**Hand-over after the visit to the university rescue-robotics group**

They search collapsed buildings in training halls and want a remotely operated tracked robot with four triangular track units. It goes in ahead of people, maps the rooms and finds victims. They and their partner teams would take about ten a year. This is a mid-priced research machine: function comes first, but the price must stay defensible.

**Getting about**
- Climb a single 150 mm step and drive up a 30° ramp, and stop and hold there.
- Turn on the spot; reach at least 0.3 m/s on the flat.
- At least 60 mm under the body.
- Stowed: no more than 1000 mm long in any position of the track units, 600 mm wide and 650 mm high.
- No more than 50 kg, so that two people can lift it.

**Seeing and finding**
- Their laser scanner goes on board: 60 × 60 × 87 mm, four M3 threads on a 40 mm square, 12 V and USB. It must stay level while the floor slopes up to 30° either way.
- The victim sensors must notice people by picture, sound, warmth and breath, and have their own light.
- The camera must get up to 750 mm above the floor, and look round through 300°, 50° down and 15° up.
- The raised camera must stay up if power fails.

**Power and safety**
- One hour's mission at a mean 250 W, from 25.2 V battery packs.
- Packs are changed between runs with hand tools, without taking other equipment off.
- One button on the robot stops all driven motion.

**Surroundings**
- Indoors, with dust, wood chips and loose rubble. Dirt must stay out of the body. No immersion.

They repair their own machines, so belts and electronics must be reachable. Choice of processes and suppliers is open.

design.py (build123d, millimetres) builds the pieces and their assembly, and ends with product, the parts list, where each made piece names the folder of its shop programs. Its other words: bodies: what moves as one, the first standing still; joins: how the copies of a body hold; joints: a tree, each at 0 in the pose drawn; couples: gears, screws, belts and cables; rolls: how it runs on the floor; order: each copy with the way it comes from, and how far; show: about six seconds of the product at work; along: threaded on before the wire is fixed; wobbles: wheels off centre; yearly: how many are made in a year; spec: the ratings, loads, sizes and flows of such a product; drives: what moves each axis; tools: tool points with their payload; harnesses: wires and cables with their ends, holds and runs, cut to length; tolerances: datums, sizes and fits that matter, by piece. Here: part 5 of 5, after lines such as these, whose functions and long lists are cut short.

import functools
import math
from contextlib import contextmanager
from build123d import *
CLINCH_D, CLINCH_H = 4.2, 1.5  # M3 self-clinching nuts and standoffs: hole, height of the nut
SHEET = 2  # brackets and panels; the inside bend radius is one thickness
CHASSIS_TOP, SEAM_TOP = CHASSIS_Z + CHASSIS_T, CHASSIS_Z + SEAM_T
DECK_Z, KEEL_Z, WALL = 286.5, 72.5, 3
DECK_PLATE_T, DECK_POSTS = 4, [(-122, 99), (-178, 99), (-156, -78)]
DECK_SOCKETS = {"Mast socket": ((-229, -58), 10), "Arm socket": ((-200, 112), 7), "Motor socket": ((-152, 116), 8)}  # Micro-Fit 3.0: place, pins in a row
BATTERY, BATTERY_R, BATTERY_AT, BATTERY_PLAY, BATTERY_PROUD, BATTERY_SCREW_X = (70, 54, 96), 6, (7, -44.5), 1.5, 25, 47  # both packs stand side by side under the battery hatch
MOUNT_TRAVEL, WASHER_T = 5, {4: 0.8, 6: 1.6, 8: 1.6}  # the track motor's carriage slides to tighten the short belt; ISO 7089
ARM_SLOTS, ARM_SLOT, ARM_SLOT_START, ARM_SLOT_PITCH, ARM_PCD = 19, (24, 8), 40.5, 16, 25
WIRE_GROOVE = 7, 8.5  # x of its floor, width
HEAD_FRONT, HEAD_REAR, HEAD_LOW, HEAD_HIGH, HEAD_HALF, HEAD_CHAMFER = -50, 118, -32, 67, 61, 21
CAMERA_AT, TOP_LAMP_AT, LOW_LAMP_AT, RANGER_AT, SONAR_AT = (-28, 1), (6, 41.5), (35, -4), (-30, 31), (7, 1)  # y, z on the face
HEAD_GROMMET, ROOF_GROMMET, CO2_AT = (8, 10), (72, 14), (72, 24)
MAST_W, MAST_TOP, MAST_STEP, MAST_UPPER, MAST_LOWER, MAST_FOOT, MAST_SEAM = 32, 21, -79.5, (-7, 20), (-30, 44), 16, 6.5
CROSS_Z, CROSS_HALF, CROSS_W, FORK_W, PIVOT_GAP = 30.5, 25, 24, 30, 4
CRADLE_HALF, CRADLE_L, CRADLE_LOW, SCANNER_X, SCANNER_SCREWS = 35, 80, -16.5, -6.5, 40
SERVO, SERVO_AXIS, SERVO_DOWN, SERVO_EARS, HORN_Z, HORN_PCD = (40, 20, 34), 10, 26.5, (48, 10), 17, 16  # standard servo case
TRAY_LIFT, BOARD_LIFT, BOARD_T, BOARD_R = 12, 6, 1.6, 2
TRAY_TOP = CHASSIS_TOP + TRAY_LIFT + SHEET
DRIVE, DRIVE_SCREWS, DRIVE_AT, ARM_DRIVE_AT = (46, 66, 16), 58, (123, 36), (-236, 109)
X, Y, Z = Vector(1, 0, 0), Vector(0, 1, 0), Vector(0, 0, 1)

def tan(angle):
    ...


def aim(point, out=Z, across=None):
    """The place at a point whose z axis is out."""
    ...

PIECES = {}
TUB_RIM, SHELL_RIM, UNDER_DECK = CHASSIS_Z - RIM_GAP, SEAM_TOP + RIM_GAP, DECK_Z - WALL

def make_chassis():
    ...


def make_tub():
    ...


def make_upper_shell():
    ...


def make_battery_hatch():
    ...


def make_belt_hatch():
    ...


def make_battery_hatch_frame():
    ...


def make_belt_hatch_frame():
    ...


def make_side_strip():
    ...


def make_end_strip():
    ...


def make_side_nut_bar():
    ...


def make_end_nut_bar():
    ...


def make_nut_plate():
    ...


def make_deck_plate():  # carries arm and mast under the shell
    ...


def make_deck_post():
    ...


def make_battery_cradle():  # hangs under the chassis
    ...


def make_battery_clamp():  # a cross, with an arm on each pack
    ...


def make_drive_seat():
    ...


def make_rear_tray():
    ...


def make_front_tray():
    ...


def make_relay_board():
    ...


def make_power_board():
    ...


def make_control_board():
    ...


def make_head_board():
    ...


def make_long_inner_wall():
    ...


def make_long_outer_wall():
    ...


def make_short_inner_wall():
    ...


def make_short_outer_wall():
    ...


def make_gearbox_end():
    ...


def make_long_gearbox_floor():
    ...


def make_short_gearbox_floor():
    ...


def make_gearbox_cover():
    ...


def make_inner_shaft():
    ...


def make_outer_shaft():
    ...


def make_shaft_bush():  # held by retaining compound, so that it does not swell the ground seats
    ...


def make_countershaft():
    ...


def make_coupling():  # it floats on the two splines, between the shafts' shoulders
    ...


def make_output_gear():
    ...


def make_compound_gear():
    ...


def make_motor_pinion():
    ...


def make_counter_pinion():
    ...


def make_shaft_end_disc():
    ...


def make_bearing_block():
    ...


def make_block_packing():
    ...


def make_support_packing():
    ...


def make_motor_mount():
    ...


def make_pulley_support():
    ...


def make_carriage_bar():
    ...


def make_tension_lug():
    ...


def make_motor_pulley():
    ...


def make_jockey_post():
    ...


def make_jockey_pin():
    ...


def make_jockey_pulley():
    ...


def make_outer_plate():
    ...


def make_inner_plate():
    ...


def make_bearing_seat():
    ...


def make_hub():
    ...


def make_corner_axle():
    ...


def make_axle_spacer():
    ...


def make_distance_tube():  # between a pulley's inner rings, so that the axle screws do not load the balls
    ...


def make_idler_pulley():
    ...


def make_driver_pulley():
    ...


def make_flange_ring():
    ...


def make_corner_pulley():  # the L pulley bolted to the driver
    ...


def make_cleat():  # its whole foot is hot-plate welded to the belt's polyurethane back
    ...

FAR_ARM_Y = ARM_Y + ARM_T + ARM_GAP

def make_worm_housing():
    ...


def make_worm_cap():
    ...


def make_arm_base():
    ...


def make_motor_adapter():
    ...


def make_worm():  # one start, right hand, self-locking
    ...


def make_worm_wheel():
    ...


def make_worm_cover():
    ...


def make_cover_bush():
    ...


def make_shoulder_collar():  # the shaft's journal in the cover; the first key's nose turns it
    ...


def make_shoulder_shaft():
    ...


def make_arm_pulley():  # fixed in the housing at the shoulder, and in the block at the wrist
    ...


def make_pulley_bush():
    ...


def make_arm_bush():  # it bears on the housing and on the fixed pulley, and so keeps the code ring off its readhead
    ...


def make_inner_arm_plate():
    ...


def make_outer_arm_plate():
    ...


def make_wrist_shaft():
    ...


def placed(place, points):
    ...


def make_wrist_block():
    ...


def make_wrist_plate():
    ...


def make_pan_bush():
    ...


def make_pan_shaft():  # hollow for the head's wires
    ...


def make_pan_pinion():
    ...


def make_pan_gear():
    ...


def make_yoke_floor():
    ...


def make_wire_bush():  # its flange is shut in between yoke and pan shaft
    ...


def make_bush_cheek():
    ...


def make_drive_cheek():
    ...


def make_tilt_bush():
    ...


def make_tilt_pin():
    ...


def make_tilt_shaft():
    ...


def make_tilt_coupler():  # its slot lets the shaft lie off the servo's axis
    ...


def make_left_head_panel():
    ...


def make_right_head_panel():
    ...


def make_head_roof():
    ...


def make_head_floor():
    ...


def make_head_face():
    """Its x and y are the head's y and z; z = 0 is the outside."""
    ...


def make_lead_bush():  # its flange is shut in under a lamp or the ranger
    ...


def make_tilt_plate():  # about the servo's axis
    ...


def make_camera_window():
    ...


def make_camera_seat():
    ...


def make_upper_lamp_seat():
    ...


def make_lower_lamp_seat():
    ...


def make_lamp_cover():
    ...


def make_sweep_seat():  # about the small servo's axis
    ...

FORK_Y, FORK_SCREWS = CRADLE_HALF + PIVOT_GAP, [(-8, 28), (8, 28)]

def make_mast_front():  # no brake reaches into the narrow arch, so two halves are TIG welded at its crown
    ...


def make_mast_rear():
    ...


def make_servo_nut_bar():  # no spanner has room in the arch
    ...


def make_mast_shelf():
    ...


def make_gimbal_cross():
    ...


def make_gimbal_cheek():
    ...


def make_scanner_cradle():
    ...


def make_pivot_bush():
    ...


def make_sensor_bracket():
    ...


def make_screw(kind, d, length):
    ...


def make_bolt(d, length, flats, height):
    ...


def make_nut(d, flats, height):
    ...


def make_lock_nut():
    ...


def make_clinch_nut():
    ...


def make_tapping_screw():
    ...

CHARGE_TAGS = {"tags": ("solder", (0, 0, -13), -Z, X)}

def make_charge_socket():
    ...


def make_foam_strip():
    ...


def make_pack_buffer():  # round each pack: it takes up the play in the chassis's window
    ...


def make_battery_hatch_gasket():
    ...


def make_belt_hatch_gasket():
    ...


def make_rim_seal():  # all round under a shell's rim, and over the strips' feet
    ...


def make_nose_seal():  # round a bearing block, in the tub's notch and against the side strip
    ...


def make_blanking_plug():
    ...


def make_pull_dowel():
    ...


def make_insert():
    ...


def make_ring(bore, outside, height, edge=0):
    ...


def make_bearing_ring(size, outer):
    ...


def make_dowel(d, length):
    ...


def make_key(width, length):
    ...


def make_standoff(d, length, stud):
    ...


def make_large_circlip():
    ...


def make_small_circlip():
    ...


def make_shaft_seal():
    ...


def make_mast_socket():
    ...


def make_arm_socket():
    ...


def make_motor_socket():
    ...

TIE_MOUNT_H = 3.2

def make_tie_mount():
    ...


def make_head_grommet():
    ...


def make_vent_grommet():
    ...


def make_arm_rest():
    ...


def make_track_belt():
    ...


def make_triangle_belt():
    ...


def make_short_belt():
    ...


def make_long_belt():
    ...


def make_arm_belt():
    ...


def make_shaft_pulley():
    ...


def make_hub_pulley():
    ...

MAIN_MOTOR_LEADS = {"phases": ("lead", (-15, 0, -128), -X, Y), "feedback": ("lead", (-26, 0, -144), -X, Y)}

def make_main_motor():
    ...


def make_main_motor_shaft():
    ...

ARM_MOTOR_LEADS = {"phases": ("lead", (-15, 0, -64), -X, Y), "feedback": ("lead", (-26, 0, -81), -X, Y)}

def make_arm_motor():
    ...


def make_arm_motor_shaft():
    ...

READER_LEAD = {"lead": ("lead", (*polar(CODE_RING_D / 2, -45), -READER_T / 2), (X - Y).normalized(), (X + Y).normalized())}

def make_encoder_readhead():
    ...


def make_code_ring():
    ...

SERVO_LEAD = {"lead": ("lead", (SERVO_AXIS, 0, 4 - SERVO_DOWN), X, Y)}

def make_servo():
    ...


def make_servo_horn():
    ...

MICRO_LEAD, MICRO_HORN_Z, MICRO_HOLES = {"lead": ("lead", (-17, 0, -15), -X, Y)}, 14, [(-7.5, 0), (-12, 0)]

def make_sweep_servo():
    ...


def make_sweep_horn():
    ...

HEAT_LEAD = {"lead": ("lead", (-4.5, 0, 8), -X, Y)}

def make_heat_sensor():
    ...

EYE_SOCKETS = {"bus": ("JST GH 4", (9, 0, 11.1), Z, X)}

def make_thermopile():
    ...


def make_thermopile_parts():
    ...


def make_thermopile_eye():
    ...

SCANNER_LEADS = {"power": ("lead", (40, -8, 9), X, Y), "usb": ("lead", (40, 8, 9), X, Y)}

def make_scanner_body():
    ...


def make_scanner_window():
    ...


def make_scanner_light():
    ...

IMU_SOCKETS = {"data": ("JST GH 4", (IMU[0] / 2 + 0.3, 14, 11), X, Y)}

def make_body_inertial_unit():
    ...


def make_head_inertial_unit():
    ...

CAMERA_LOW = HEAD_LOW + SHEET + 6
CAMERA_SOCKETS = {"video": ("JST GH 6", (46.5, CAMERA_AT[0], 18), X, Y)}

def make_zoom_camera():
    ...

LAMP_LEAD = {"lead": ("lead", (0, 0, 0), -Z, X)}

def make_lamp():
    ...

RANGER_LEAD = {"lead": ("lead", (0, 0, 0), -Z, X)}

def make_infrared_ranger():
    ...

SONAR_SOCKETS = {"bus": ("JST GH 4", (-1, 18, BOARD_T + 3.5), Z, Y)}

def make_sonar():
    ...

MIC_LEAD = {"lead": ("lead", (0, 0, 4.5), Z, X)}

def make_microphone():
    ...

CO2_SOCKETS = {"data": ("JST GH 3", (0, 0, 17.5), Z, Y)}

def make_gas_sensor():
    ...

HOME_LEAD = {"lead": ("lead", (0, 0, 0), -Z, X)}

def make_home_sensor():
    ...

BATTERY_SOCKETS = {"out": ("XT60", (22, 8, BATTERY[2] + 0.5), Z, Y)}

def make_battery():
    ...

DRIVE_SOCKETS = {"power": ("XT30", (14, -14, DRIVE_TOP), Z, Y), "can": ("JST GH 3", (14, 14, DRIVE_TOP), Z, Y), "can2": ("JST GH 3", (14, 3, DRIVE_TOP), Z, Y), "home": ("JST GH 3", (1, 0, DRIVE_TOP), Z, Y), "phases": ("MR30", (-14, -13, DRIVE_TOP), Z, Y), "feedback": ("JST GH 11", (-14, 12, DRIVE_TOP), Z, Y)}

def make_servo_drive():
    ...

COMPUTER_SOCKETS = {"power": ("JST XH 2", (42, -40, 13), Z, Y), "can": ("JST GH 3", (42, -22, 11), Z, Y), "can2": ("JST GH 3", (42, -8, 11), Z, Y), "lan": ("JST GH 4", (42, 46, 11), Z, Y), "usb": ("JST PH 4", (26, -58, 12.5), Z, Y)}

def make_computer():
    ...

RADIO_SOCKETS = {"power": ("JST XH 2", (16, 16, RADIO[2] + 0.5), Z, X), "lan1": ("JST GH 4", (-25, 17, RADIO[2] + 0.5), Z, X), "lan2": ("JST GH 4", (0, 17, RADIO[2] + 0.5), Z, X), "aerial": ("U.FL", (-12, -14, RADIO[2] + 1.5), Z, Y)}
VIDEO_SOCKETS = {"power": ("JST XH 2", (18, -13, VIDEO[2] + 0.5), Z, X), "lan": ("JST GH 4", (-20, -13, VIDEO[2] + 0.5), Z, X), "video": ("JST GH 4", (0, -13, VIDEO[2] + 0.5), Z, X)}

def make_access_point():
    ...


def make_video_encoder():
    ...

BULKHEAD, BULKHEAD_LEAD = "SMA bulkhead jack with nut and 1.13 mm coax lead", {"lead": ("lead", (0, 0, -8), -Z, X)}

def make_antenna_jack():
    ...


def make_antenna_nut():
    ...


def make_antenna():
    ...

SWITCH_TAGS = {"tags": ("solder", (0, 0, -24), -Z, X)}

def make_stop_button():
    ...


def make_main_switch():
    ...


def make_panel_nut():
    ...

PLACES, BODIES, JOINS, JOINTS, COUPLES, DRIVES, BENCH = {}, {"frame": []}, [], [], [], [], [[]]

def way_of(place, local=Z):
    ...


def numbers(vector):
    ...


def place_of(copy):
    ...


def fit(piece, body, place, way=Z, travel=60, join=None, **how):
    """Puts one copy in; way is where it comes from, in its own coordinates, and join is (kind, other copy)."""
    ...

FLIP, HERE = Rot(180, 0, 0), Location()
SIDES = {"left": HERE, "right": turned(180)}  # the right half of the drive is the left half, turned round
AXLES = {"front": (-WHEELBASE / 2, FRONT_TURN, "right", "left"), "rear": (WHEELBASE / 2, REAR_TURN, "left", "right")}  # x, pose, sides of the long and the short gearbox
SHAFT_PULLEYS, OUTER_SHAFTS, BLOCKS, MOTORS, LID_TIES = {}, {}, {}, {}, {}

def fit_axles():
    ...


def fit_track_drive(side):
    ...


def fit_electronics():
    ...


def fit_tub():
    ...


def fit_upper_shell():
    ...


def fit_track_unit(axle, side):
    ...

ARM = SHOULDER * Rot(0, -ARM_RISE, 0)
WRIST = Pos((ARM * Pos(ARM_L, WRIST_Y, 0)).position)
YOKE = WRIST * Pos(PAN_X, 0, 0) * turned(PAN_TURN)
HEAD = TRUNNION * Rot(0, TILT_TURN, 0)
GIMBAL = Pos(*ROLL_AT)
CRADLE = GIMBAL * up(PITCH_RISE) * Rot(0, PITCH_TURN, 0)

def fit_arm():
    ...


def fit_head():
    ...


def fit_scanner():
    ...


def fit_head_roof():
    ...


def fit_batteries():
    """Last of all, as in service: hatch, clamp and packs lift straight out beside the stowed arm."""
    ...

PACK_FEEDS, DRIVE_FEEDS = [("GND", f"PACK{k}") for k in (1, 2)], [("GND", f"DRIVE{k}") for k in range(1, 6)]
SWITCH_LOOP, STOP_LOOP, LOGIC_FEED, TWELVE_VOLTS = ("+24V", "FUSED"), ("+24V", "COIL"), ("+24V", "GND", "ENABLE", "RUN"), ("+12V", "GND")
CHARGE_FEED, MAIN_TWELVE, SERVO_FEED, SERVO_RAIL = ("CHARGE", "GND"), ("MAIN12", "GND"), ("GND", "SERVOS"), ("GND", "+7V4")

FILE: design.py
CONTROL_FEED, SERVO_BRANCHES = ("+12V", "GND", "+5V", "ENABLE", "RUN"), {name: f"{name}_7V4" for name in ("ROLL", "PITCH", "PAN", "HEAD")}
CAN_BUS, PICTURE, ETHERNET, USB = ("CANH", "CANL", "GND"), ("VIDEO", "VIDEO_RETURN", "AUDIO_HOT", "AUDIO_COLD"), ("TXP", "TXN", "RXP", "RXN"), ("VBUS", "DM", "DP", "GND")
HEAD_LINK = (*TWELVE_VOLTS, SERVO_BRANCHES["HEAD"], "GND", "+5V", *CAN_BUS[:2], *PICTURE)
I2C_BUS, IMU_PORT = ("+5V", "SCL", "SDA", "GND"), ("+5V", "IMU_IN", "IMU_OUT", "GND")
CAMERA_PORT, LAMP_PORT, MIC_PORT = ("+12V", "GND", *PICTURE[:2], "CAMERA_IN", "CAMERA_OUT"), ("+12V", "LAMPS"), ("MIC", "GND")
PHASES, FEEDBACK, BRAKE = ("U", "V", "W"), ("+5V", "GND", "HALL1", "HALL2", "HALL3", "AP", "AN", "BP", "BN"), ("BRAKE", "BRAKE_LOW")
RAIL_COLOURS = {"GND": "black", "+24V": "red", "CHARGE": "red", "MAIN12": "yellow", "+12V": "yellow", "+5V": "red", "VBUS": "red", **{plus: "red" for _, plus in (*PACK_FEEDS, *DRIVE_FEEDS, SERVO_FEED)}, **dict.fromkeys(("+7V4", *SERVO_BRANCHES.values()), "orange")}
SIGNAL_COLOURS, SWITCHED = ("white", "blue", "green", "grey", "violet", "brown", "pink"), (*PHASES, *BRAKE, "FUSED", "COIL", "LAMPS")
FINE, SUPPLE, SERVO_WIRE, FEED_WIRE, DRIVE_WIRE, BUS_WIRE, PACK_WIRE = "AWG28 PTFE", "AWG28 silicone", "AWG26 silicone", "AWG22 PTFE", "AWG18 silicone", "AWG16 PTFE", "AWG12 silicone"
LABELLED, HARNESSES = "by its label and the length of its branch", []


def servo_port(signal):
    return signal, SERVO_BRANCHES.get(signal, SERVO_BRANCHES["HEAD"]), "GND"


def analogue_port(signal):
    return "+5V", signal, "GND"


def led(place, *points):
    """Where the fitter leads a run."""
    return [numbers(p) for p in placed(place, points)]


def plug(copy, table, key="lead", **more):
    (by, mouth, out, row), place = table[key], place_of(copy)
    return {"on": copy, "by": by, "at": led(place, mouth)[0], "out": numbers(way_of(place, out)), "row": numbers(way_of(place, row)), **more}


def port(board, ref, **more):
    return {"board": f"{board} board-1", "ref": ref, "keyed": LABELLED, **more}


def drive_port(number, key):
    return plug(f"Servo drive-{number}", DRIVE_SOCKETS, key, keyed=LABELLED)


def deck_port(name, outside):
    by = f"Micro-Fit 2x{DECK_SOCKETS[name][1]}"
    if outside:
        return plug(f"{name}-1", {"lead": (by, (0, 0, 7), Z, Y)})
    return plug(f"{name}-1", {"lead": (by, (0, 0, -10), -Z, Y)}, on="Upper shell-1", drawn=f"{name}-1")


def fork(place, point, along, **more):
    return {"at": led(place, point)[0], "along": numbers(way_of(place, Vector(along).normalized())), **more}


def tie(host, place, point, out, along, bundle, **how):
    """Sticks a tie mount on the host; the bundle, so thick, lies on its bridge."""
    seat, body = place * aim(point, out, Vector(along).normalized()), next(name for name, members in BODIES.items() if host in members)
    return fork(seat, (0, 0, TIE_MOUNT_H + bundle / 2), X, tie=fit("Tie mount", body, seat, travel=4, join=("glue", host), **how))


def colour(net, pin):
    return RAIL_COLOURS.get(net, SIGNAL_COLOURS[pin % len(SIGNAL_COLOURS)])


def wires(nets, a, b, size=FINE, amps=0.1, skip=0):
    """One wire for each net; at the end a they start after so many pins."""
    return [[net, f"{a}.{pin + skip}", f"{b}.{pin}", f"{size} {colour(net, pin)}", amps if net in RAIL_COLOURS or net in SWITCHED else 0.02] for pin, net in enumerate(nets, 1)]


def screened(nets, a, b):
    return {"kind": f"{len(nets)}x0.08 screened cable", "d": 2.6 + 0.3 * len(nets), "from": a, "to": b, "cores": [[net, str(pin), str(pin), colour(net, pin), 0.02] for pin, net in enumerate(nets, 1)]}


def covered(cover, *via):
    return {"via": list(via), "cover": cover}


def harness(name, ends, holds, runs, **strands):
    HARNESSES.append({"name": name, "after": BENCH[-1][-1]["put"][-1], "ends": ends, "holds": holds, "runs": runs, **strands})


@contextmanager
def laid_after(copy):
    """These harnesses go in before the lid or pack at their other end."""
    first = len(HARNESSES)
    yield
    for entry in HARNESSES[first:]:
        entry["after"] = copy


def jumper(name, a, b, nets, way, size=FINE, amps=0.1, **holds):
    """Twisted wires from one end to another, pin to pin."""
    harness(name, {"a": a, "b": b}, holds, [covered("twisted", "a", *way, "b")], wires=wires(nets, "a", "b", size, amps))


def wire_motors():
    for k, ((side, half), axle, tracks, triangle) in enumerate(zip(SIDES.items(), AXLES, (3, 1), (4, 2)), 1):
        name, motor = f"{side.capitalize()} track", MOTORS[side][0]
        jumper(f"{name} phases", plug(motor, MAIN_MOTOR_LEADS, "phases"), drive_port(tracks, "phases"), PHASES, [80, *led(half, (-79, 52, 266), (-101, 50, 263))], DRIVE_WIRE, 8)
        jumper(f"{name} feedback", plug(motor, MAIN_MOTOR_LEADS, "feedback"), drive_port(tracks, "feedback"), FEEDBACK + BRAKE, [92, *led(half, (-79, 68, 272), (-92, 58, 253), (-104, 30, 249))])
        name, motor = f"{axle.capitalize()} triangle", MOTORS[axle][0]
        phases, feedback = (tie(f"Servo drive-{triangle}", half, (DRIVE[0] / 2 - DRIVE_AT[0], y, TRAY_TOP + 9), X, Z, bundle) for y, bundle in ((-33, 5), (-52, 3)))
        way = [140, *led(half, (-84, -100, 143), (-80, -70, 158), (-92, -36, 185)), "tie", 65, *led(half, (-95, -32, 248), (-104, -26, 256))]
        jumper(f"{name} phases", plug(motor, MAIN_MOTOR_LEADS, "phases"), drive_port(triangle, "phases"), PHASES, way, DRIVE_WIRE, 8, tie=phases)
        way = [140, *led(half, (-73, -114, 144), (-72, -85, 164), (-93, -56, 186)), "tie", 50, *led(half, (-97, -51, 242), (-106, -49, 245))]
        jumper(f"{name} feedback", plug(motor, MAIN_MOTOR_LEADS, "feedback"), drive_port(triangle, "feedback"), FEEDBACK + BRAKE, way, tie=feedback)
        under = tie(f"Drive seat-{3 - k}", half, (-138, -9, TRAY_TOP - SHEET), -Z, X, 2)
        way = [140, *led(half, (-226, -18, 170), (-190, -11, 190)), "tie", 135, *led(half, (-100, -12, 204), (-93, -16, 214), (-98, -17, 236), (-119, -16, 243), (-124, -31, 243))]
        jumper(f"{name} home", plug(f"Home sensor-{k}", HOME_LEAD), drive_port(triangle, "home"), analogue_port("HOME"), way, tie=under)


def wire_body():
    computer, radio, encoder = (functools.partial(plug, copy, table, keyed=LABELLED) for copy, table in (("Computer-1", COMPUTER_SOCKETS), ("Access point-1", RADIO_SOCKETS), ("Video encoder-1", VIDEO_SOCKETS)))
    jumper("Drive feed 1", port("Relay", "J3"), drive_port(1, "power"), DRIVE_FEEDS[0], [50, [150, -45, 256]], BUS_WIRE, 8)
    jumper("Drive feed 2", port("Relay", "J4"), drive_port(2, "power"), DRIVE_FEEDS[1], [50, [150, 25, 256]], BUS_WIRE, 8)
    jumper("Logic feed", port("Relay", "J11"), port("Power", "J1"), LOGIC_FEED, [115, [172, 47, 250], [220, 20, 252]], FEED_WIRE, 2.5)
    jumper("Servo feed", port("Relay", "J8"), port("Power", "J6"), SERVO_FEED, [105, [172, 35, 258], [218, 43, 258]], DRIVE_WIRE, 2)
    jumper("Radio feed", port("Power", "J4"), radio("power"), MAIN_TWELVE, [62, [250, -76, 250]], FEED_WIRE, 0.5)
    jumper("Encoder feed", port("Power", "J5"), encoder("power"), MAIN_TWELVE, [64, [242, 80, 250]], FEED_WIRE, 0.35)
    jumper("CAN to control board", computer("can"), port("Control", "J2"), CAN_BUS, [100, [-182, -32, 238], [-192, -88, 240]])
    jumper("CAN to drive 4", computer("can2"), drive_port(4, "can"), CAN_BUS, [95, [-176, -18, 242], [-168, -42, 246], [-146, -50, 246]])
    jumper("CAN to drive 3", drive_port(4, "can2"), drive_port(3, "can"), CAN_BUS, [85, [-144, -32, 243], [-146, 0, 240], [-140, 18, 243]])
    jumper("CAN to drive 5", drive_port(3, "can2"), drive_port(5, "can2"), CAN_BUS, [135, [-148, 40, 245], [-222, 84, 246]])
    jumper("CAN to drive 1", drive_port(2, "can2"), drive_port(1, "can"), CAN_BUS, [85, [144, 32, 243], [146, 0, 240], [140, -18, 243]])
    harness("Video link", {"a": encoder("lan"), "b": radio("lan1")}, {}, [["a", 235, [212, 78, 258], [208, 0, 251], [214, -72, 257], "b"]], cables=[screened(ETHERNET, "a", "b")])
    ends = {
        **{f"fuse{k}": port("Relay", f"J{k + 2}") for k in (3, 4, 5)},
        **{f"drive{k}": drive_port(k, "power") for k in (3, 4, 5)},
        **{"rails": port("Power", "J2"), "twelve": port("Power", "J3"), "control": port("Control", "J1"), "converter": port("Power", "J7"), "servos": port("Control", "J11"), "picture": port("Control", "J10")},
        **{"computer": computer("power"), "lan": computer("lan"), "radio": radio("lan2"), "encoder": encoder("video"), "can5": drive_port(5, "can"), "can2": drive_port(2, "can")},
    }
    holds = {
        **{name: tie("Chassis-1", HERE, (x, 22, CHASSIS_TOP), Z, X, 12) for name, x in (("front tie", -25), ("rear tie", 33))},
        **{"front": fork(HERE, (-112, 0, 238), (1, 0, -0.9)), "nose": fork(HERE, (-160, 0, 258), X), "left": fork(HERE, (-203, -60, 256), Y), "right": fork(HERE, (-203, 28, 258), (1, -1.5, 0))},
        **{"rear": fork(HERE, (112, 0, 238), (1, 0, 0.9)), "tail": fork(HERE, (185, 0, 262), X)},
    }
    runs = [
        covered("braid", "nose", 55, "front", 108, [-94, 2, 221], [-70, 12, 209], "front tie", 59, "rear tie", 102, [70, 10, 206], [96, -2, 221], "rear", 85, [145, 0, 259], "tail"),
        ["front", 85, [-125, 12, 254], [-134, 38, 261], "drive3"],
        ["front", 60, [-124, -4, 252], [-134, -16, 256], "drive4"],
        ["nose", 75, [-181, -10, 256], [-186, -34, 246], "computer"],
        ["nose", 85, [-182, 12, 258], [-186, 38, 250], "lan"],
        covered("braid", "nose", 90, [-193, -18, 257], "left"),
        covered("braid", "nose", 56, [-184, 8, 258], "right"),
        ["left", 75, [-200, -104, 249], "control"],
        ["left", 85, [-208, -100, 257], "servos"],
        ["left", 95, [-210, -118, 250], "picture"],
        ["right", 98, [-241, 87, 256], "drive5"],
        ["right", 92, [-218, 70, 258], [-222, 92, 247], "can5"],
        *(["rear", length, [130, y / 3, 255], [153, y, 260], f"fuse{k}"] for k, length, y in ((3, 78, 10), (4, 82, -22), (5, 78, -10))),
        ["rear", 105, [130, 10, 260], [138, 33, 267], [137, 50, 250], "can2"],
        ["tail", 70, [222, -2, 253], "rails"],
        ["tail", 72, [222, -14, 253], "twelve"],
        ["tail", 80, [228, 20, 260], "converter"],
        ["tail", 145, [218, 16, 263], [233, 80, 261], "encoder"],
        ["tail", 140, [210, -22, 262], [214, -52, 258], [240, -76, 257], "radio"],
    ]
    feeds = [wire for k, amps in ((3, 8), (4, 8), (5, 2)) for wire in wires(DRIVE_FEEDS[k - 1], f"fuse{k}", f"drive{k}", BUS_WIRE, amps)]
    feeds += wires(CONTROL_FEED, "rails", "control", FEED_WIRE, 1.5) + wires(MAIN_TWELVE, "twelve", "computer", FEED_WIRE, 1.3) + wires(SERVO_RAIL, "converter", "servos", BUS_WIRE, 4 * SERVO_AMPS)
    harness("Body loom", ends, holds, runs, wires=feeds, cables=[screened(ETHERNET, "lan", "radio"), screened(PICTURE, "picture", "encoder"), screened(CAN_BUS, "can5", "can2")])


MAST_PORTS = {"roll": servo_port("ROLL"), "pitch": servo_port("PITCH"), "scanner": TWELVE_VOLTS, "usb": USB, "imu": IMU_PORT, "eyes": I2C_BUS}
ARM_PORTS, MOTOR_PORTS = {"head": HEAD_LINK, "pan": servo_port("PAN")}, {"phases": PHASES, "feedback": FEEDBACK, "home": analogue_port("ANGLE")}
SERVO_AMPS = 1.3  # at the rated 1 N m
PORT_AMPS = {"roll": SERVO_AMPS, "pitch": SERVO_AMPS, "scanner": 0.7, "head": SERVO_AMPS + 0.1, "pan": SERVO_AMPS, "phases": 1.8}


def through_deck(end, ports):
    """The wires from a deck socket to the ends that share it, in the order of its pins."""
    strands = []
    for name, nets in ports.items():
        strands += wires(nets, end, name, FEED_WIRE if name == "phases" else SERVO_WIRE if name in PORT_AMPS else SUPPLE, PORT_AMPS.get(name, 0.1), len(strands))
    return strands


def wire_deck(ties):
    """What hangs from the upper shell is long enough to be plugged in while that is held above the chassis."""
    jumper("Switch lead", port("Relay", "J9"), plug("Main switch-1", SWITCH_TAGS, "tags", pitch=6), SWITCH_LOOP, [170, [168, 60, 260], [215, 56, 272], [248, 30, 276], "tie", 66, [248, -24, 256], [234, -33, 249]], FEED_WIRE, 2.5, tie=LID_TIES["switch"])
    jumper("Stop lead", port("Relay", "J10"), plug("Stop button-1", SWITCH_TAGS, "tags", pitch=6), STOP_LOOP, [150, [168, -44, 254], [186, -20, 272], [198, -46, 276], "tie", 80, [202, -112, 266], [220, -104, 249]], FEED_WIRE, tie=LID_TIES["stop"])
    jumper("Charge lead", port("Relay", "J12"), plug("Charge socket-1", CHARGE_TAGS, "tags", pitch=4), CHARGE_FEED, [190, [172, -56, 249], [216, -48, 250], [255, -50, 246], [262, -64, 254], [236, -66, 258]], FEED_WIRE, 2)
    harness("Aerial lead", {"a": plug("Antenna jack-1", BULKHEAD_LEAD), "b": plug("Access point-1", RADIO_SOCKETS, "aerial", exit=[1, 0, 0])}, {}, [["a", 115, [272, -120, 222], [272, -98, 244], [252, -118, 242], "b"]], cables=[{"kind": "coax", "d": 1.13, "from": "a", "to": "b"}])
    ends = {"deck": deck_port("Motor socket", False), **{name: drive_port(5, name) for name in MOTOR_PORTS}}
    runs = [covered("braid", "deck", 125, [-150, 110, 253], [-138, 78, 252], [-140, 58, 266], "tie"), ["tie", 125, [-205, 92, 266], [-240, 120, 261], "phases"], ["tie", 105, [-205, 92, 264], [-222, 116, 252], "feedback"], ["tie", 100, [-205, 88, 262], [-232, 102, 250], "home"]]
    harness("Motor tail", ends, {"tie": ties[2]}, runs, wires=through_deck("deck", MOTOR_PORTS))
    ends = {"mast": deck_port("Mast socket", False), "arm": deck_port("Arm socket", False), "usb": plug("Computer-1", COMPUTER_SOCKETS, "usb")}
    ends |= {name: port("Control", f"J{k}") for k, name in enumerate(("roll", "pitch", "pan", "scanner", "imu", "eyes", "head"), 3)}
    runs = [covered("braid", "mast", 118, [-216, -56, 258], [-186, -40, 260], [-196, -21, 271], "tie", 100, [-250, -26, 271], [-260, -62, 259], "fork"), *(["fork", length, name] for name, length in zip(MAST_PORTS, (40, 42, 55, 65, 55, 42)))]
    harness("Mast tail", {name: ends[name] for name in ("mast", *MAST_PORTS)}, {"tie": ties[0], "fork": fork(HERE, (-245, -84, 255), (1, -0.5, 0))}, runs, wires=through_deck("mast", MAST_PORTS))
    runs = [covered("braid", "arm", 148, [-204, 106, 260], [-236, 80, 268], [-224, 35, 272], "tie", 110, [-224, -14, 266], [-268, -40, 258], "fork"), *(["fork", length, name] for name, length in zip(ARM_PORTS, (45, 58)))]
    harness("Arm tail", {name: ends[name] for name in ("arm", *ARM_PORTS)}, {"tie": ties[1], "fork": fork(HERE, (-264, -72, 251), (1, -1.5, 0))}, runs, wires=through_deck("arm", ARM_PORTS))


def wire_packs():
    for k, way in ((1, [196, [38, -52, 260], [70, -34, 263], [120, -46, 268], [156, -64, 266]]), (2, [198, [42, -2, 260], [85, 22, 266], [156, 62, 266]])):
        ends = {"a": plug(f"Battery-{k}", BATTERY_SOCKETS, "out", after=f"Battery-{k}", keyed="either lead may take either pack"), "b": port("Relay", f"J{k}")}
        harness(f"Pack lead {k}", ends, {}, [covered("sleeve", "a", *way, "b")], wires=wires(PACK_FEEDS[k - 1], "a", "b", PACK_WIRE, 18))


def wire_head():
    units = [  # in the order in which they lie under the tie
        ("Ranger", plug("Infrared ranger-1", RANGER_LEAD), "J8", analogue_port("RANGE"), (88, 78), [(-43, -30, 31.5), (-34, -28, 35)]),
        ("Microphone", plug("Microphone-1", MIC_LEAD), "J7", MIC_PORT, (82, 80), [(-20, -22, 46)]),
        ("Sonar", plug("Sonar-1", SONAR_SOCKETS, "bus"), "J9", I2C_BUS, (76, 76), [(-22, 3, 26), (-8, -4, 35)]),
        ("Upper lamp", plug("Lamp-1", LAMP_LEAD), "J5", LAMP_PORT, (98, 83), [(-42, 6, 41.5)]),
        ("Tilt servo", plug("Servo-2", SERVO_LEAD), "J2", servo_port("TILT"), (90, 72), [(-20, 6, 8), (-14, 4, 30)]),
        ("Lower lamp", plug("Lamp-2", LAMP_LEAD), "J6", LAMP_PORT, (130, 80), [(-43, 35, -4), (-37, 26, 2), (-26, 11, 22)]),
        ("Sweep servo", plug("Sweep servo-1", MICRO_LEAD), "J3", servo_port("SWEEP"), (84, 66), [(-32, 4, 58), (-10, -4, 50), (10, -6, 40)]),
        ("Heat sensor", plug("Heat sensor-1", HEAT_LEAD), "J10", I2C_BUS, (100, 75), [(-14, 32, 21), (0, 16, 24), (10, -2, 35)]),
    ]
    x, y, top = 30, -12, CAMERA_LOW + 55
    mount = tie("Zoom camera-1", HEAD, (x, y, top), Z, X, 0)["tie"]
    for k, (name, unit, ref, nets, (before, behind), way) in enumerate(units):
        hold = fork(HEAD, (x, y + 2.2 * (k // 2 - 1.5), top + TIE_MOUNT_H + 2.2 * (k % 2 + 0.5)), X, tie=mount)
        jumper(f"{name} lead", unit, port("Head", ref, fitted_in_place=True), nets, [before, *led(HEAD, *way), "tie", behind], SERVO_WIRE if "servo" in name else SUPPLE, SERVO_AMPS if ref == "J2" else 0.1, tie=hold)
    jumper("Camera lead", plug("Zoom camera-1", CAMERA_SOCKETS, "video"), port("Head", "J4"), CAMERA_PORT, [95, *led(HEAD, (62, -22, 15), (70, 12, 10), (86, 30, 10))], amps=0.25)
    jumper("Gas sensor lead", plug("Gas sensor-1", CO2_SOCKETS, "data"), port("Head", "J11"), analogue_port("GAS"), [55, *led(HEAD, (76, 16, 3), (90, 2, 10))])

def wire_arm():
    ends = {"deck": deck_port("Motor socket", True), "home": plug("Encoder readhead-1", READER_LEAD), **{key: plug("Arm motor-1", ARM_MOTOR_LEADS, key) for key in ARM_MOTOR_LEADS}}
    runs = [covered("sleeve", "deck", 112, [-140, 112, 314], [-112, 100, 306], [-86, 84, 295], "tie"), covered("sleeve", "deck", 85, [-138, 104, 314], [-118, 90, 318], "home")]
    runs += [covered("sleeve", "tie", 72, [-36, 88, 298], [-25, 90, 314], "phases"), covered("sleeve", "tie", 92, [-28, 94, 296], [-8, 101, 312], "feedback")]
    harness("Arm motor cable", ends, {"tie": tie("Upper shell-1", HERE, (-62, 80.5, DECK_Z), Z, X, 5)}, runs, wires=through_deck("deck", MOTOR_PORTS))
    bundle = 5
    holds = {f"rail{k}": fork(ARM, (ARM_SLOT_START + k * ARM_SLOT_PITCH, FAR_ARM_Y - bundle / 2 - 0.2, 16), X, tie="Outer arm plate-1") for k in (3, 9, 15)}
    holds["wrist"] = tie("Wrist block-1", WRIST, (-14.5, WIRE_GROOVE[1] / 2, 8.5), -Y, (1, 0, tan(60)), bundle, path=[[0, -2, 0], [-130, 0, 0], [0, 0, 80]])
    holds["floor"] = tie("Head floor-1", HEAD, (44, 3, HEAD_LOW + SHEET), Z, X, bundle)
    over_shoulder, round_wrist = led(ARM, (-48, 54, -12), (-5, 54, 17), (40, 58, 19)), led(WRIST, (-62, 4, 2), (-38, 0, -12), (-24, 0, -5))
    runs = [
        covered("braid", "deck", 195, *over_shoulder, "rail3", 97, "rail9", 97, "rail15", 118, *round_wrist, "wrist"),
        ["wrist", 196, *led(YOKE, (0, 0, 32), (0, 0, 55), (0, 0, 77), (-12, 5, 88)), *led(HEAD, (*HEAD_GROMMET, HEAD_LOW), (18, 8, -18)), "floor", 70, *led(HEAD, (62, -2, -17), (82, 1, -3)), "head"],
        ["wrist", 120, *led(WRIST, (-11, -1, 20), (-20, -1, 24), (-26, -8, 24), (-18, -13, 23), (20, -14, 22), (28, -28, 14)), "pan"],
    ]
    harness("Arm loom", {"deck": deck_port("Arm socket", True) | {"fitted_in_place": True}, "head": port("Head", "J1", fitted_in_place=True), "pan": plug("Servo-1", SERVO_LEAD)}, holds, runs, wires=through_deck("deck", ARM_PORTS))


def wire_mast():
    ends = {"deck": deck_port("Mast socket", True), "roll": plug("Servo-3", SERVO_LEAD), "pitch": plug("Servo-4", SERVO_LEAD), "imu": plug("Body inertial unit-1", IMU_SOCKETS, "data")}
    ends |= {"scanner": plug("Scanner body-1", SCANNER_LEADS, "power"), "usb": plug("Scanner body-1", SCANNER_LEADS, "usb")}
    ends |= {f"eye{k}": plug(f"Thermopile parts-{k}", EYE_SOCKETS, "bus", keyed="any fits any: they share one bus") for k in range(1, 7)}
    holds = {
        "leg": tie("Mast front-1", GIMBAL, (MAST_LOWER[0] - SHEET / 2, 0, -92), -X, Y, 5, path=[[-4, 0, 0], [0, -100, 0], [0, 0, 100]]),
        "mast": tie("Mast rear-1", GIMBAL, (MAST_UPPER[1] + SHEET / 2, 0, -44), X, Z, 4.5),
        "cross": tie("Gimbal cross-1", GIMBAL, (CROSS_HALF + SHEET, 0, 20), X, Z, 4.5),
        "case": tie("Servo-4", GIMBAL, (SERVO[1] / 2, -64, 58), X, Z, 2.5),
        "cheek": tie("Gimbal cheek-1", GIMBAL, (2, FORK_Y + SHEET, 48), Y, (-1, 0, 2), 3),
        "back": tie("Scanner body-1", CRADLE, (SCANNER_X + 29.5, 14, 13), X, -Y, 3),
    }
    chain = ["eye4", "eye5", "eye6", "eye3", "eye2", "eye1"]
    runs = [
        covered("braid", "deck", 80, *led(GIMBAL, (-56, -20, -97), (-41, -26, -92)), "leg", 125, *led(GIMBAL, (-33, 21, -84), (-5, 24, -80), (20, 21, -74), (27, 5, -62)), "mast"),
        covered("spiral", "mast", 72, *led(GIMBAL, (39, 0, -8)), "cross"),
        ["mast", 92, *led(GIMBAL, (26, 12, -30), (18, 21, -14), (14, 19, 8), (14, 7, 17)), "roll"],
        ["cross", 92, *led(GIMBAL, (33, -10, 32), (30, -35, 29), (18, -60, 38)), "case", 58, *led(GIMBAL, (14, -70, 88), (7, -74, 97)), "pitch"],
        ["cross", 82, *led(GIMBAL, (33, 10, 32), (28, 38, 29), (12, 46, 33)), "cheek"],
        covered("spiral", "cheek", 90, *led(CRADLE, (0, 51, -6), (20, 44, 10)), "back"),
        ["back", 48, *led(CRADLE, (33, -6, 11), (43, -9, 0)), "scanner"],
        ["back", 50, *led(CRADLE, (35, 0, 11), (44, 5, 2)), "usb"],
        covered("twisted", "deck", 125, *led(GIMBAL, (-48, -36, -102), (4, -49, -99)), "imu"),
        covered("twisted", "deck", 100, [-228, -44, 335], [-232, -14, 358], chain[0]),
        *map(list, zip(chain, (28, 28, 50, 28, 28), chain[1:])),
    ]
    strands = through_deck("deck", {chain[0] if name == "eyes" else name: nets for name, nets in MAST_PORTS.items()})
    harness("Mast loom", ends, holds, runs, wires=strands + [wire for a, b in zip(chain, chain[1:]) for wire in wires(I2C_BUS, a, b, "AWG30 PTFE", 0.03)])


def wire_head_roof():
    way = [150, *led(HEAD, (68, 14, 77), (*ROOF_GROMMET, HEAD_HIGH - 1), (62, 22, 50), (48, 0, 52), (66, -22, 48), (92, -12, 37))]
    jumper("Attitude sensor lead", plug("Head inertial unit-1", IMU_SOCKETS, "data", keyed=LABELLED), port("Head", "J12"), IMU_PORT, way)


fit_axles()
fit_electronics()
for side_name in SIDES:
    fit_track_drive(side_name)
wire_motors()
wire_body()
fit_tub()
deck_ties = [tie("Deck plate-1", HERE, (x, y, UNDER_DECK - DECK_PLATE_T), -Z, along, 6) for x, y, along in ((-218, -19.5, X), (-218, 0, Y), (-160, 66, X - Y / 2))]
fit_upper_shell()
for axle_name in AXLES:
    for side_name in SIDES:
        fit_track_unit(axle_name, side_name)
with laid_after(deck_ties[-1]["tie"]):
    wire_deck(deck_ties)
fit_arm()
fit_head()
wire_arm()
wire_head()
fit_scanner()
wire_mast()
fit_head_roof()
with laid_after("@head"):
    wire_head_roof()
fit_batteries()
with laid_after(deck_ties[-1]["tie"]):
    wire_packs()


def copies(piece, shape):
    return [place * shape for place in PLACES[piece]]


if __name__ == "__main__":
    assembly = Compound(children=[
        *copies("Chassis", make_chassis()),  # Chassis
        *copies("Tub", make_tub()),  # Tub
        *copies("Upper shell", make_upper_shell()),  # Upper shell
        *copies("Battery hatch", make_battery_hatch()),  # Battery hatch
        *copies("Belt hatch", make_belt_hatch()),  # Belt hatch
        *copies("Battery hatch frame", make_battery_hatch_frame()),  # Battery hatch frame
        *copies("Belt hatch frame", make_belt_hatch_frame()),  # Belt hatch frame
        *copies("Side strip", make_side_strip()),  # Side strip
        *copies("End strip", make_end_strip()),  # End strip
        *copies("Side nut bar", make_side_nut_bar()),  # Side nut bar
        *copies("End nut bar", make_end_nut_bar()),  # End nut bar
        *copies("Nut plate", make_nut_plate()),  # Nut plate
        *copies("Deck plate", make_deck_plate()),  # Deck plate
        *copies("Deck post", make_deck_post()),  # Deck post
        *copies("Battery cradle", make_battery_cradle()),  # Battery cradle
        *copies("Battery clamp", make_battery_clamp()),  # Battery clamp
        *copies("Drive seat", make_drive_seat()),  # Drive seat
        *copies("Rear tray", make_rear_tray()),  # Rear tray
        *copies("Front tray", make_front_tray()),  # Front tray
        *copies("Relay board", make_relay_board()),  # Relay board
        *copies("Power board", make_power_board()),  # Power board
        *copies("Control board", make_control_board()),  # Control board
        *copies("Head board", make_head_board()),  # Head board
        *copies("Long inner wall", make_long_inner_wall()),  # Long inner wall
        *copies("Long outer wall", make_long_outer_wall()),  # Long outer wall
        *copies("Short inner wall", make_short_inner_wall()),  # Short inner wall
        *copies("Short outer wall", make_short_outer_wall()),  # Short outer wall
        *copies("Gearbox end", make_gearbox_end()),  # Gearbox end
        *copies("Long gearbox floor", make_long_gearbox_floor()),  # Long gearbox floor
        *copies("Short gearbox floor", make_short_gearbox_floor()),  # Short gearbox floor
        *copies("Gearbox cover", make_gearbox_cover()),  # Gearbox cover
        *copies("Inner shaft", make_inner_shaft()),  # Inner shaft
        *copies("Outer shaft", make_outer_shaft()),  # Outer shaft
        *copies("Shaft bush", make_shaft_bush()),  # Shaft bush
        *copies("Countershaft", make_countershaft()),  # Countershaft
        *copies("Coupling", make_coupling()),  # Coupling
        *copies("Output gear", make_output_gear()),  # Output gear
        *copies("Compound gear", make_compound_gear()),  # Compound gear
        *copies("Motor pinion", make_motor_pinion()),  # Motor pinion
        *copies("Counter pinion", make_counter_pinion()),  # Counter pinion
        *copies("Shaft end disc", make_shaft_end_disc()),  # Shaft end disc
        *copies("Bearing block", make_bearing_block()),  # Bearing block
        *copies("Block packing", make_block_packing()),  # Block packing
        *copies("Support packing", make_support_packing()),  # Support packing
        *copies("Motor mount", make_motor_mount()),  # Motor mount
        *copies("Pulley support", make_pulley_support()),  # Pulley support
        *copies("Carriage bar", make_carriage_bar()),  # Carriage bar
        *copies("Tension lug", make_tension_lug()),  # Tension lug
        *copies("Motor pulley", make_motor_pulley()),  # Motor pulley
        *copies("Jockey post", make_jockey_post()),  # Jockey post
        *copies("Jockey pin", make_jockey_pin()),  # Jockey pin
        *copies("Jockey pulley", make_jockey_pulley()),  # Jockey pulley
        *copies("Outer plate", make_outer_plate()),  # Outer plate
        *copies("Inner plate", make_inner_plate()),  # Inner plate
        *copies("Bearing seat", make_bearing_seat()),  # Bearing seat
        *copies("Hub", make_hub()),  # Hub
        *copies("Corner axle", make_corner_axle()),  # Corner axle
        *copies("Axle spacer", make_axle_spacer()),  # Axle spacer
        *copies("Distance tube", make_distance_tube()),  # Distance tube
        *copies("Idler pulley", make_idler_pulley()),  # Idler pulley
        *copies("Driver pulley", make_driver_pulley()),  # Driver pulley
        *copies("Flange ring", make_flange_ring()),  # Flange ring
        *copies("Corner pulley", make_corner_pulley()),  # Corner pulley
        *copies("Cleat", make_cleat()),  # Cleat
        *copies("Worm housing", make_worm_housing()),  # Worm housing
        *copies("Worm cap", make_worm_cap()),  # Worm cap
        *copies("Arm base", make_arm_base()),  # Arm base
        *copies("Motor adapter", make_motor_adapter()),  # Motor adapter
        *copies("Worm", make_worm()),  # Worm
        *copies("Worm wheel", make_worm_wheel()),  # Worm wheel
        *copies("Worm cover", make_worm_cover()),  # Worm cover
        *copies("Cover bush", make_cover_bush()),  # Cover bush
        *copies("Shoulder collar", make_shoulder_collar()),  # Shoulder collar
        *copies("Shoulder shaft", make_shoulder_shaft()),  # Shoulder shaft
        *copies("Arm pulley", make_arm_pulley()),  # Arm pulley
        *copies("Pulley bush", make_pulley_bush()),  # Pulley bush
        *copies("Arm bush", make_arm_bush()),  # Arm bush
        *copies("Inner arm plate", make_inner_arm_plate()),  # Inner arm plate
        *copies("Outer arm plate", make_outer_arm_plate()),  # Outer arm plate
        *copies("Wrist shaft", make_wrist_shaft()),  # Wrist shaft
        *copies("Wrist block", make_wrist_block()),  # Wrist block
        *copies("Wrist plate", make_wrist_plate()),  # Wrist plate
        *copies("Pan bush", make_pan_bush()),  # Pan bush
        *copies("Pan shaft", make_pan_shaft()),  # Pan shaft
        *copies("Pan pinion", make_pan_pinion()),  # Pan pinion
        *copies("Pan gear", make_pan_gear()),  # Pan gear
        *copies("Yoke floor", make_yoke_floor()),  # Yoke floor
        *copies("Wire bush", make_wire_bush()),  # Wire bush
        *copies("Bush cheek", make_bush_cheek()),  # Bush cheek
        *copies("Drive cheek", make_drive_cheek()),  # Drive cheek
        *copies("Tilt bush", make_tilt_bush()),  # Tilt bush
        *copies("Tilt pin", make_tilt_pin()),  # Tilt pin
        *copies("Tilt shaft", make_tilt_shaft()),  # Tilt shaft
        *copies("Tilt coupler", make_tilt_coupler()),  # Tilt coupler
        *copies("Left head panel", make_left_head_panel()),  # Left head panel
        *copies("Right head panel", make_right_head_panel()),  # Right head panel
        *copies("Head roof", make_head_roof()),  # Head roof
        *copies("Head floor", make_head_floor()),  # Head floor
        *copies("Head face", make_head_face()),  # Head face
        *copies("Lead bush", make_lead_bush()),  # Lead bush
        *copies("Tilt plate", make_tilt_plate()),  # Tilt plate
        *copies("Camera window", make_camera_window()),  # Camera window
        *copies("Camera seat", make_camera_seat()),  # Camera seat
        *copies("Upper lamp seat", make_upper_lamp_seat()),  # Upper lamp seat
        *copies("Lower lamp seat", make_lower_lamp_seat()),  # Lower lamp seat
        *copies("Lamp cover", make_lamp_cover()),  # Lamp cover
        *copies("Sweep seat", make_sweep_seat()),  # Sweep seat
        *copies("Mast front", make_mast_front()),  # Mast front
        *copies("Mast rear", make_mast_rear()),  # Mast rear
        *copies("Servo nut bar", make_servo_nut_bar()),  # Servo nut bar
        *copies("Mast shelf", make_mast_shelf()),  # Mast shelf
        *copies("Gimbal cross", make_gimbal_cross()),  # Gimbal cross
        *copies("Gimbal cheek", make_gimbal_cheek()),  # Gimbal cheek
        *copies("Scanner cradle", make_scanner_cradle()),  # Scanner cradle
        *copies("Pivot bush", make_pivot_bush()),  # Pivot bush
        *copies("Sensor bracket", make_sensor_bracket()),  # Sensor bracket
        *copies("Foam strip", make_foam_strip()),  # Foam strip
        *copies("Pack buffer", make_pack_buffer()),  # Pack buffer
        *copies("Battery hatch gasket", make_battery_hatch_gasket()),  # Battery hatch gasket
        *copies("Belt hatch gasket", make_belt_hatch_gasket()),  # Belt hatch gasket
        *copies("Rim seal", make_rim_seal()),  # Rim seal
        *copies("Nose seal", make_nose_seal()),  # Nose seal
        *copies("Blanking plug", make_blanking_plug()),  # Blanking plug
        *copies("Pull dowel", make_pull_dowel()),  # Pull dowel
        *copies("Large circlip", make_large_circlip()),  # Large circlip
        *copies("Small circlip", make_small_circlip()),  # Small circlip
        *copies("Shaft seal", make_shaft_seal()),  # Shaft seal
        *copies("Mast socket", make_mast_socket()),  # Mast socket
        *copies("Arm socket", make_arm_socket()),  # Arm socket
        *copies("Motor socket", make_motor_socket()),  # Motor socket
        *copies("Tie mount", make_tie_mount()),  # Tie mount
        *copies("Head grommet", make_head_grommet()),  # Head grommet
        *copies("Vent grommet", make_vent_grommet()),  # Vent grommet
        *copies("Arm rest", make_arm_rest()),  # Arm rest
        *copies("Track belt", make_track_belt()),  # Track belt
        *copies("Triangle belt", make_triangle_belt()),  # Triangle belt
        *copies("Short belt", make_short_belt()),  # Short belt
        *copies("Long belt", make_long_belt()),  # Long belt
        *copies("Arm belt", make_arm_belt()),  # Arm belt
        *copies("Shaft pulley", make_shaft_pulley()),  # Shaft pulley
        *copies("Hub pulley", make_hub_pulley()),  # Hub pulley
        *copies("Main motor", make_main_motor()),  # Main motor
        *copies("Main motor shaft", make_main_motor_shaft()),  # Main motor shaft
        *copies("Arm motor", make_arm_motor()),  # Arm motor
        *copies("Arm motor shaft", make_arm_motor_shaft()),  # Arm motor shaft
        *copies("Encoder readhead", make_encoder_readhead()),  # Encoder readhead
        *copies("Code ring", make_code_ring()),  # Code ring
        *copies("Servo", make_servo()),  # Servo
        *copies("Servo horn", make_servo_horn()),  # Servo horn
        *copies("Sweep servo", make_sweep_servo()),  # Sweep servo
        *copies("Sweep horn", make_sweep_horn()),  # Sweep horn
        *copies("Heat sensor", make_heat_sensor()),  # Heat sensor
        *copies("Thermopile", make_thermopile()),  # Thermopile
        *copies("Thermopile parts", make_thermopile_parts()),  # Thermopile parts
        *copies("Thermopile eye", make_thermopile_eye()),  # Thermopile eye
        *copies("Scanner body", make_scanner_body()),  # Scanner body
        *copies("Scanner window", make_scanner_window()),  # Scanner window
        *copies("Scanner light", make_scanner_light()),  # Scanner light
        *copies("Body inertial unit", make_body_inertial_unit()),  # Body inertial unit
        *copies("Head inertial unit", make_head_inertial_unit()),  # Head inertial unit
        *copies("Zoom camera", make_zoom_camera()),  # Zoom camera
        *copies("Lamp", make_lamp()),  # Lamp
        *copies("Infrared ranger", make_infrared_ranger()),  # Infrared ranger
        *copies("Sonar", make_sonar()),  # Sonar
        *copies("Microphone", make_microphone()),  # Microphone
        *copies("Gas sensor", make_gas_sensor()),  # Gas sensor
        *copies("Home sensor", make_home_sensor()),  # Home sensor
        *copies("Battery", make_battery()),  # Battery
        *copies("Servo drive", make_servo_drive()),  # Servo drive
        *copies("Computer", make_computer()),  # Computer
        *copies("Access point", make_access_point()),  # Access point
        *copies("Video encoder", make_video_encoder()),  # Video encoder
        *copies("Antenna jack", make_antenna_jack()),  # Antenna jack
        *copies("Antenna nut", make_antenna_nut()),  # Antenna nut
        *copies("Antenna", make_antenna()),  # Antenna
        *copies("Stop button", make_stop_button()),  # Stop button
        *copies("Main switch", make_main_switch()),  # Main switch
        *copies("Panel nut", make_panel_nut()),  # Panel nut
        *copies("Bearing 6001 inner ring", make_bearing_ring("6001", False)),  # Bearing 6001 inner ring
        *copies("Bearing 6001 outer ring", make_bearing_ring("6001", True)),  # Bearing 6001 outer ring
        *copies("Bearing 6804 inner ring", make_bearing_ring("6804", False)),  # Bearing 6804 inner ring
        *copies("Bearing 6804 outer ring", make_bearing_ring("6804", True)),  # Bearing 6804 outer ring
        *copies("Bearing 6805 inner ring", make_bearing_ring("6805", False)),  # Bearing 6805 inner ring
        *copies("Bearing 6805 outer ring", make_bearing_ring("6805", True)),  # Bearing 6805 outer ring
        *copies("Bearing 6901 inner ring", make_bearing_ring("6901", False)),  # Bearing 6901 inner ring
        *copies("Bearing 6901 outer ring", make_bearing_ring("6901", True)),  # Bearing 6901 outer ring
        *copies("Bearing 6902 inner ring", make_bearing_ring("6902", False)),  # Bearing 6902 inner ring
        *copies("Bearing 6902 outer ring", make_bearing_ring("6902", True)),  # Bearing 6902 outer ring
        *copies("Button screw M2.5x10", make_screw("Button", 2.5, 10)),  # Button screw M2.5x10
        *copies("Button screw M2.5x12", make_screw("Button", 2.5, 12)),  # Button screw M2.5x12
        *copies("Button screw M2.5x4", make_screw("Button", 2.5, 4)),  # Button screw M2.5x4
        *copies("Button screw M2.5x6", make_screw("Button", 2.5, 6)),  # Button screw M2.5x6
        *copies("Button screw M2.5x8", make_screw("Button", 2.5, 8)),  # Button screw M2.5x8
        *copies("Button screw M3x10", make_screw("Button", 3, 10)),  # Button screw M3x10
        *copies("Button screw M3x12", make_screw("Button", 3, 12)),  # Button screw M3x12
        *copies("Button screw M3x6", make_screw("Button", 3, 6)),  # Button screw M3x6
        *copies("Button screw M3x8", make_screw("Button", 3, 8)),  # Button screw M3x8
        *copies("Button screw M4x10", make_screw("Button", 4, 10)),  # Button screw M4x10
        *copies("Button screw M4x6", make_screw("Button", 4, 6)),  # Button screw M4x6
        *copies("Button screw M4x8", make_screw("Button", 4, 8)),  # Button screw M4x8
        *copies("Button screw M6x10", make_screw("Button", 6, 10)),  # Button screw M6x10
        *copies("Button screw M8x16", make_screw("Button", 8, 16)),  # Button screw M8x16
        *copies("Cap screw M3x10", make_screw("Cap", 3, 10)),  # Cap screw M3x10
        *copies("Cap screw M3x20", make_screw("Cap", 3, 20)),  # Cap screw M3x20
        *copies("Cap screw M4x16", make_screw("Cap", 4, 16)),  # Cap screw M4x16
        *copies("Cap screw M4x20", make_screw("Cap", 4, 20)),  # Cap screw M4x20
        *copies("Cap screw M5x20", make_screw("Cap", 5, 20)),  # Cap screw M5x20
        *copies("Charge socket", make_charge_socket()),  # Charge socket
        *copies("Clinch nut", make_clinch_nut()),  # Clinch nut
        *copies("Clinch standoff", make_ring(3, CLINCH_D, SHEET + BOARD_LIFT)),  # Clinch standoff
        *copies("Countersunk screw M2.5x10", make_screw("Countersunk", 2.5, 10)),  # Countersunk screw M2.5x10
        *copies("Countersunk screw M2.5x12", make_screw("Countersunk", 2.5, 12)),  # Countersunk screw M2.5x12
        *copies("Countersunk screw M2.5x5", make_screw("Countersunk", 2.5, 5)),  # Countersunk screw M2.5x5
        *copies("Countersunk screw M2.5x6", make_screw("Countersunk", 2.5, 6)),  # Countersunk screw M2.5x6
        *copies("Countersunk screw M2.5x8", make_screw("Countersunk", 2.5, 8)),  # Countersunk screw M2.5x8
        *copies("Countersunk screw M3x12", make_screw("Countersunk", 3, 12)),  # Countersunk screw M3x12
        *copies("Countersunk screw M3x8", make_screw("Countersunk", 3, 8)),  # Countersunk screw M3x8
        *copies("Countersunk screw M4x10", make_screw("Countersunk", 4, 10)),  # Countersunk screw M4x10
        *copies("Countersunk screw M4x12", make_screw("Countersunk", 4, 12)),  # Countersunk screw M4x12
        *copies("Countersunk screw M4x16", make_screw("Countersunk", 4, 16)),  # Countersunk screw M4x16
        *copies("Dowel 4x12", make_dowel(4, 12)),  # Dowel 4x12
        *copies("Hexagon screw M6x20", make_bolt(6, 20, 10, 4)),  # Hexagon screw M6x20
        *copies("Key 4x4x20", make_key(4, 20)),  # Key 4x4x20
        *copies("Key 4x4x32", make_key(4, 32)),  # Key 4x4x32
        *copies("Key 5x5x20", make_key(5, 20)),  # Key 5x5x20
        *copies("Key 6x6x28", make_key(6, 28)),  # Key 6x6x28
        *copies("Key 8x5x22", make_key(8, 22)),  # Key 8x5x22
        *copies("Lock nut", make_lock_nut()),  # Lock nut
        *copies("Nut M6", make_nut(6, 10, 5.2)),  # Nut M6
        *copies("Pan screw M2x4", make_screw("Pan", 2, 4)),  # Pan screw M2x4
        *copies("Pan screw M2x6", make_screw("Pan", 2, 6)),  # Pan screw M2x6
        *copies("Pivot washer", make_ring(6.4, 12, 1.6)),  # Pivot washer
        *copies("Set screw M3x3", make_screw("Set", 3, 3)),  # Set screw M3x3
        *copies("Set screw M3x4", make_screw("Set", 3, 4)),  # Set screw M3x4
        *copies("Set screw M4x8", make_screw("Set", 4, 8)),  # Set screw M4x8
        *copies("Standoff M2.5x6", make_standoff(2.5, 6, 0)),  # Standoff M2.5x6
        *copies("Standoff M3x12", make_standoff(3, 12, 6)),  # Standoff M3x12
        *copies("Standoff M3x30", make_standoff(3, 30, 0)),  # Standoff M3x30
        *copies("Standoff M4x25", make_standoff(4, BATTERY_PROUD, 6)),  # Standoff M4x25
        *copies("Tapping screw", make_tapping_screw()),  # Tapping screw
        *copies("Thin nut M8x1", make_nut(8, 13, 4)),  # Thin nut M8x1
        *copies("Threaded insert", make_insert()),  # Threaded insert
        *copies("Washer M4", make_ring(4.3, 9, WASHER_T[4])),  # Washer M4
        *copies("Washer M6", make_ring(6.4, 12, WASHER_T[6])),  # Washer M6
        *copies("Washer M8", make_ring(8.4, 16, WASHER_T[8])),  # Washer M8
    ])

product = {
    "name": "Rescue robot with triangular track units",
    "yearly": 10,
    "pieces": PIECES,
    "bodies": BODIES,
    "joins": JOINS,
    "joints": JOINTS,
    "couples": COUPLES,
    "drives": DRIVES,
    "tools": [{"on": "Head face-1", "at": numbers((HEAD * Pos(HEAD_FRONT, *CAMERA_AT)).position), "payload_kg": 0}],  # the arm carries its sensor head and nothing more
    "rolls": {
        "along": [-1, 0, 0],
        "wheels": [[unit, *(name for name in members if name.startswith("Cleat"))] for unit, members in BODIES.items() if unit.endswith("triangle")],
        "driven_by": "front right triangle",
        "wobbles": True,
    },
    "tolerances": {"together": [["Carriage bar", "Motor mount"], ["Carriage bar", "Pulley support"]]},
    "harnesses": HARNESSES,
    "order": BENCH[0],
    "spec": {"size": [853, None, 576], "grams": 42000, "volts": 25.2, "watts": 250, "run_hours": 1},
    "show": [
        {"move": {"left tracks": -540, "right tracks": -540, "shoulder": 50, "scanner roll": 25, "scanner pitch": -25}, "seconds": 2.1},
        {"move": {"left tracks": -1080, "right tracks": -1080, "shoulder": 90, "pan": 70, "tilt": -35, "heat sweep": 40, "scanner roll": -40, "scanner pitch": 20}, "seconds": 1.7},
        {"move": {"front right triangle": -120, "rear left triangle": -120, "pan": -60, "tilt": 15, "heat sweep": -40, "scanner roll": 0, "scanner pitch": 0}, "seconds": 2},
        {"move": {"pan": 0, "tilt": 0, "heat sweep": 0}, "seconds": 0.7},
    ],
}
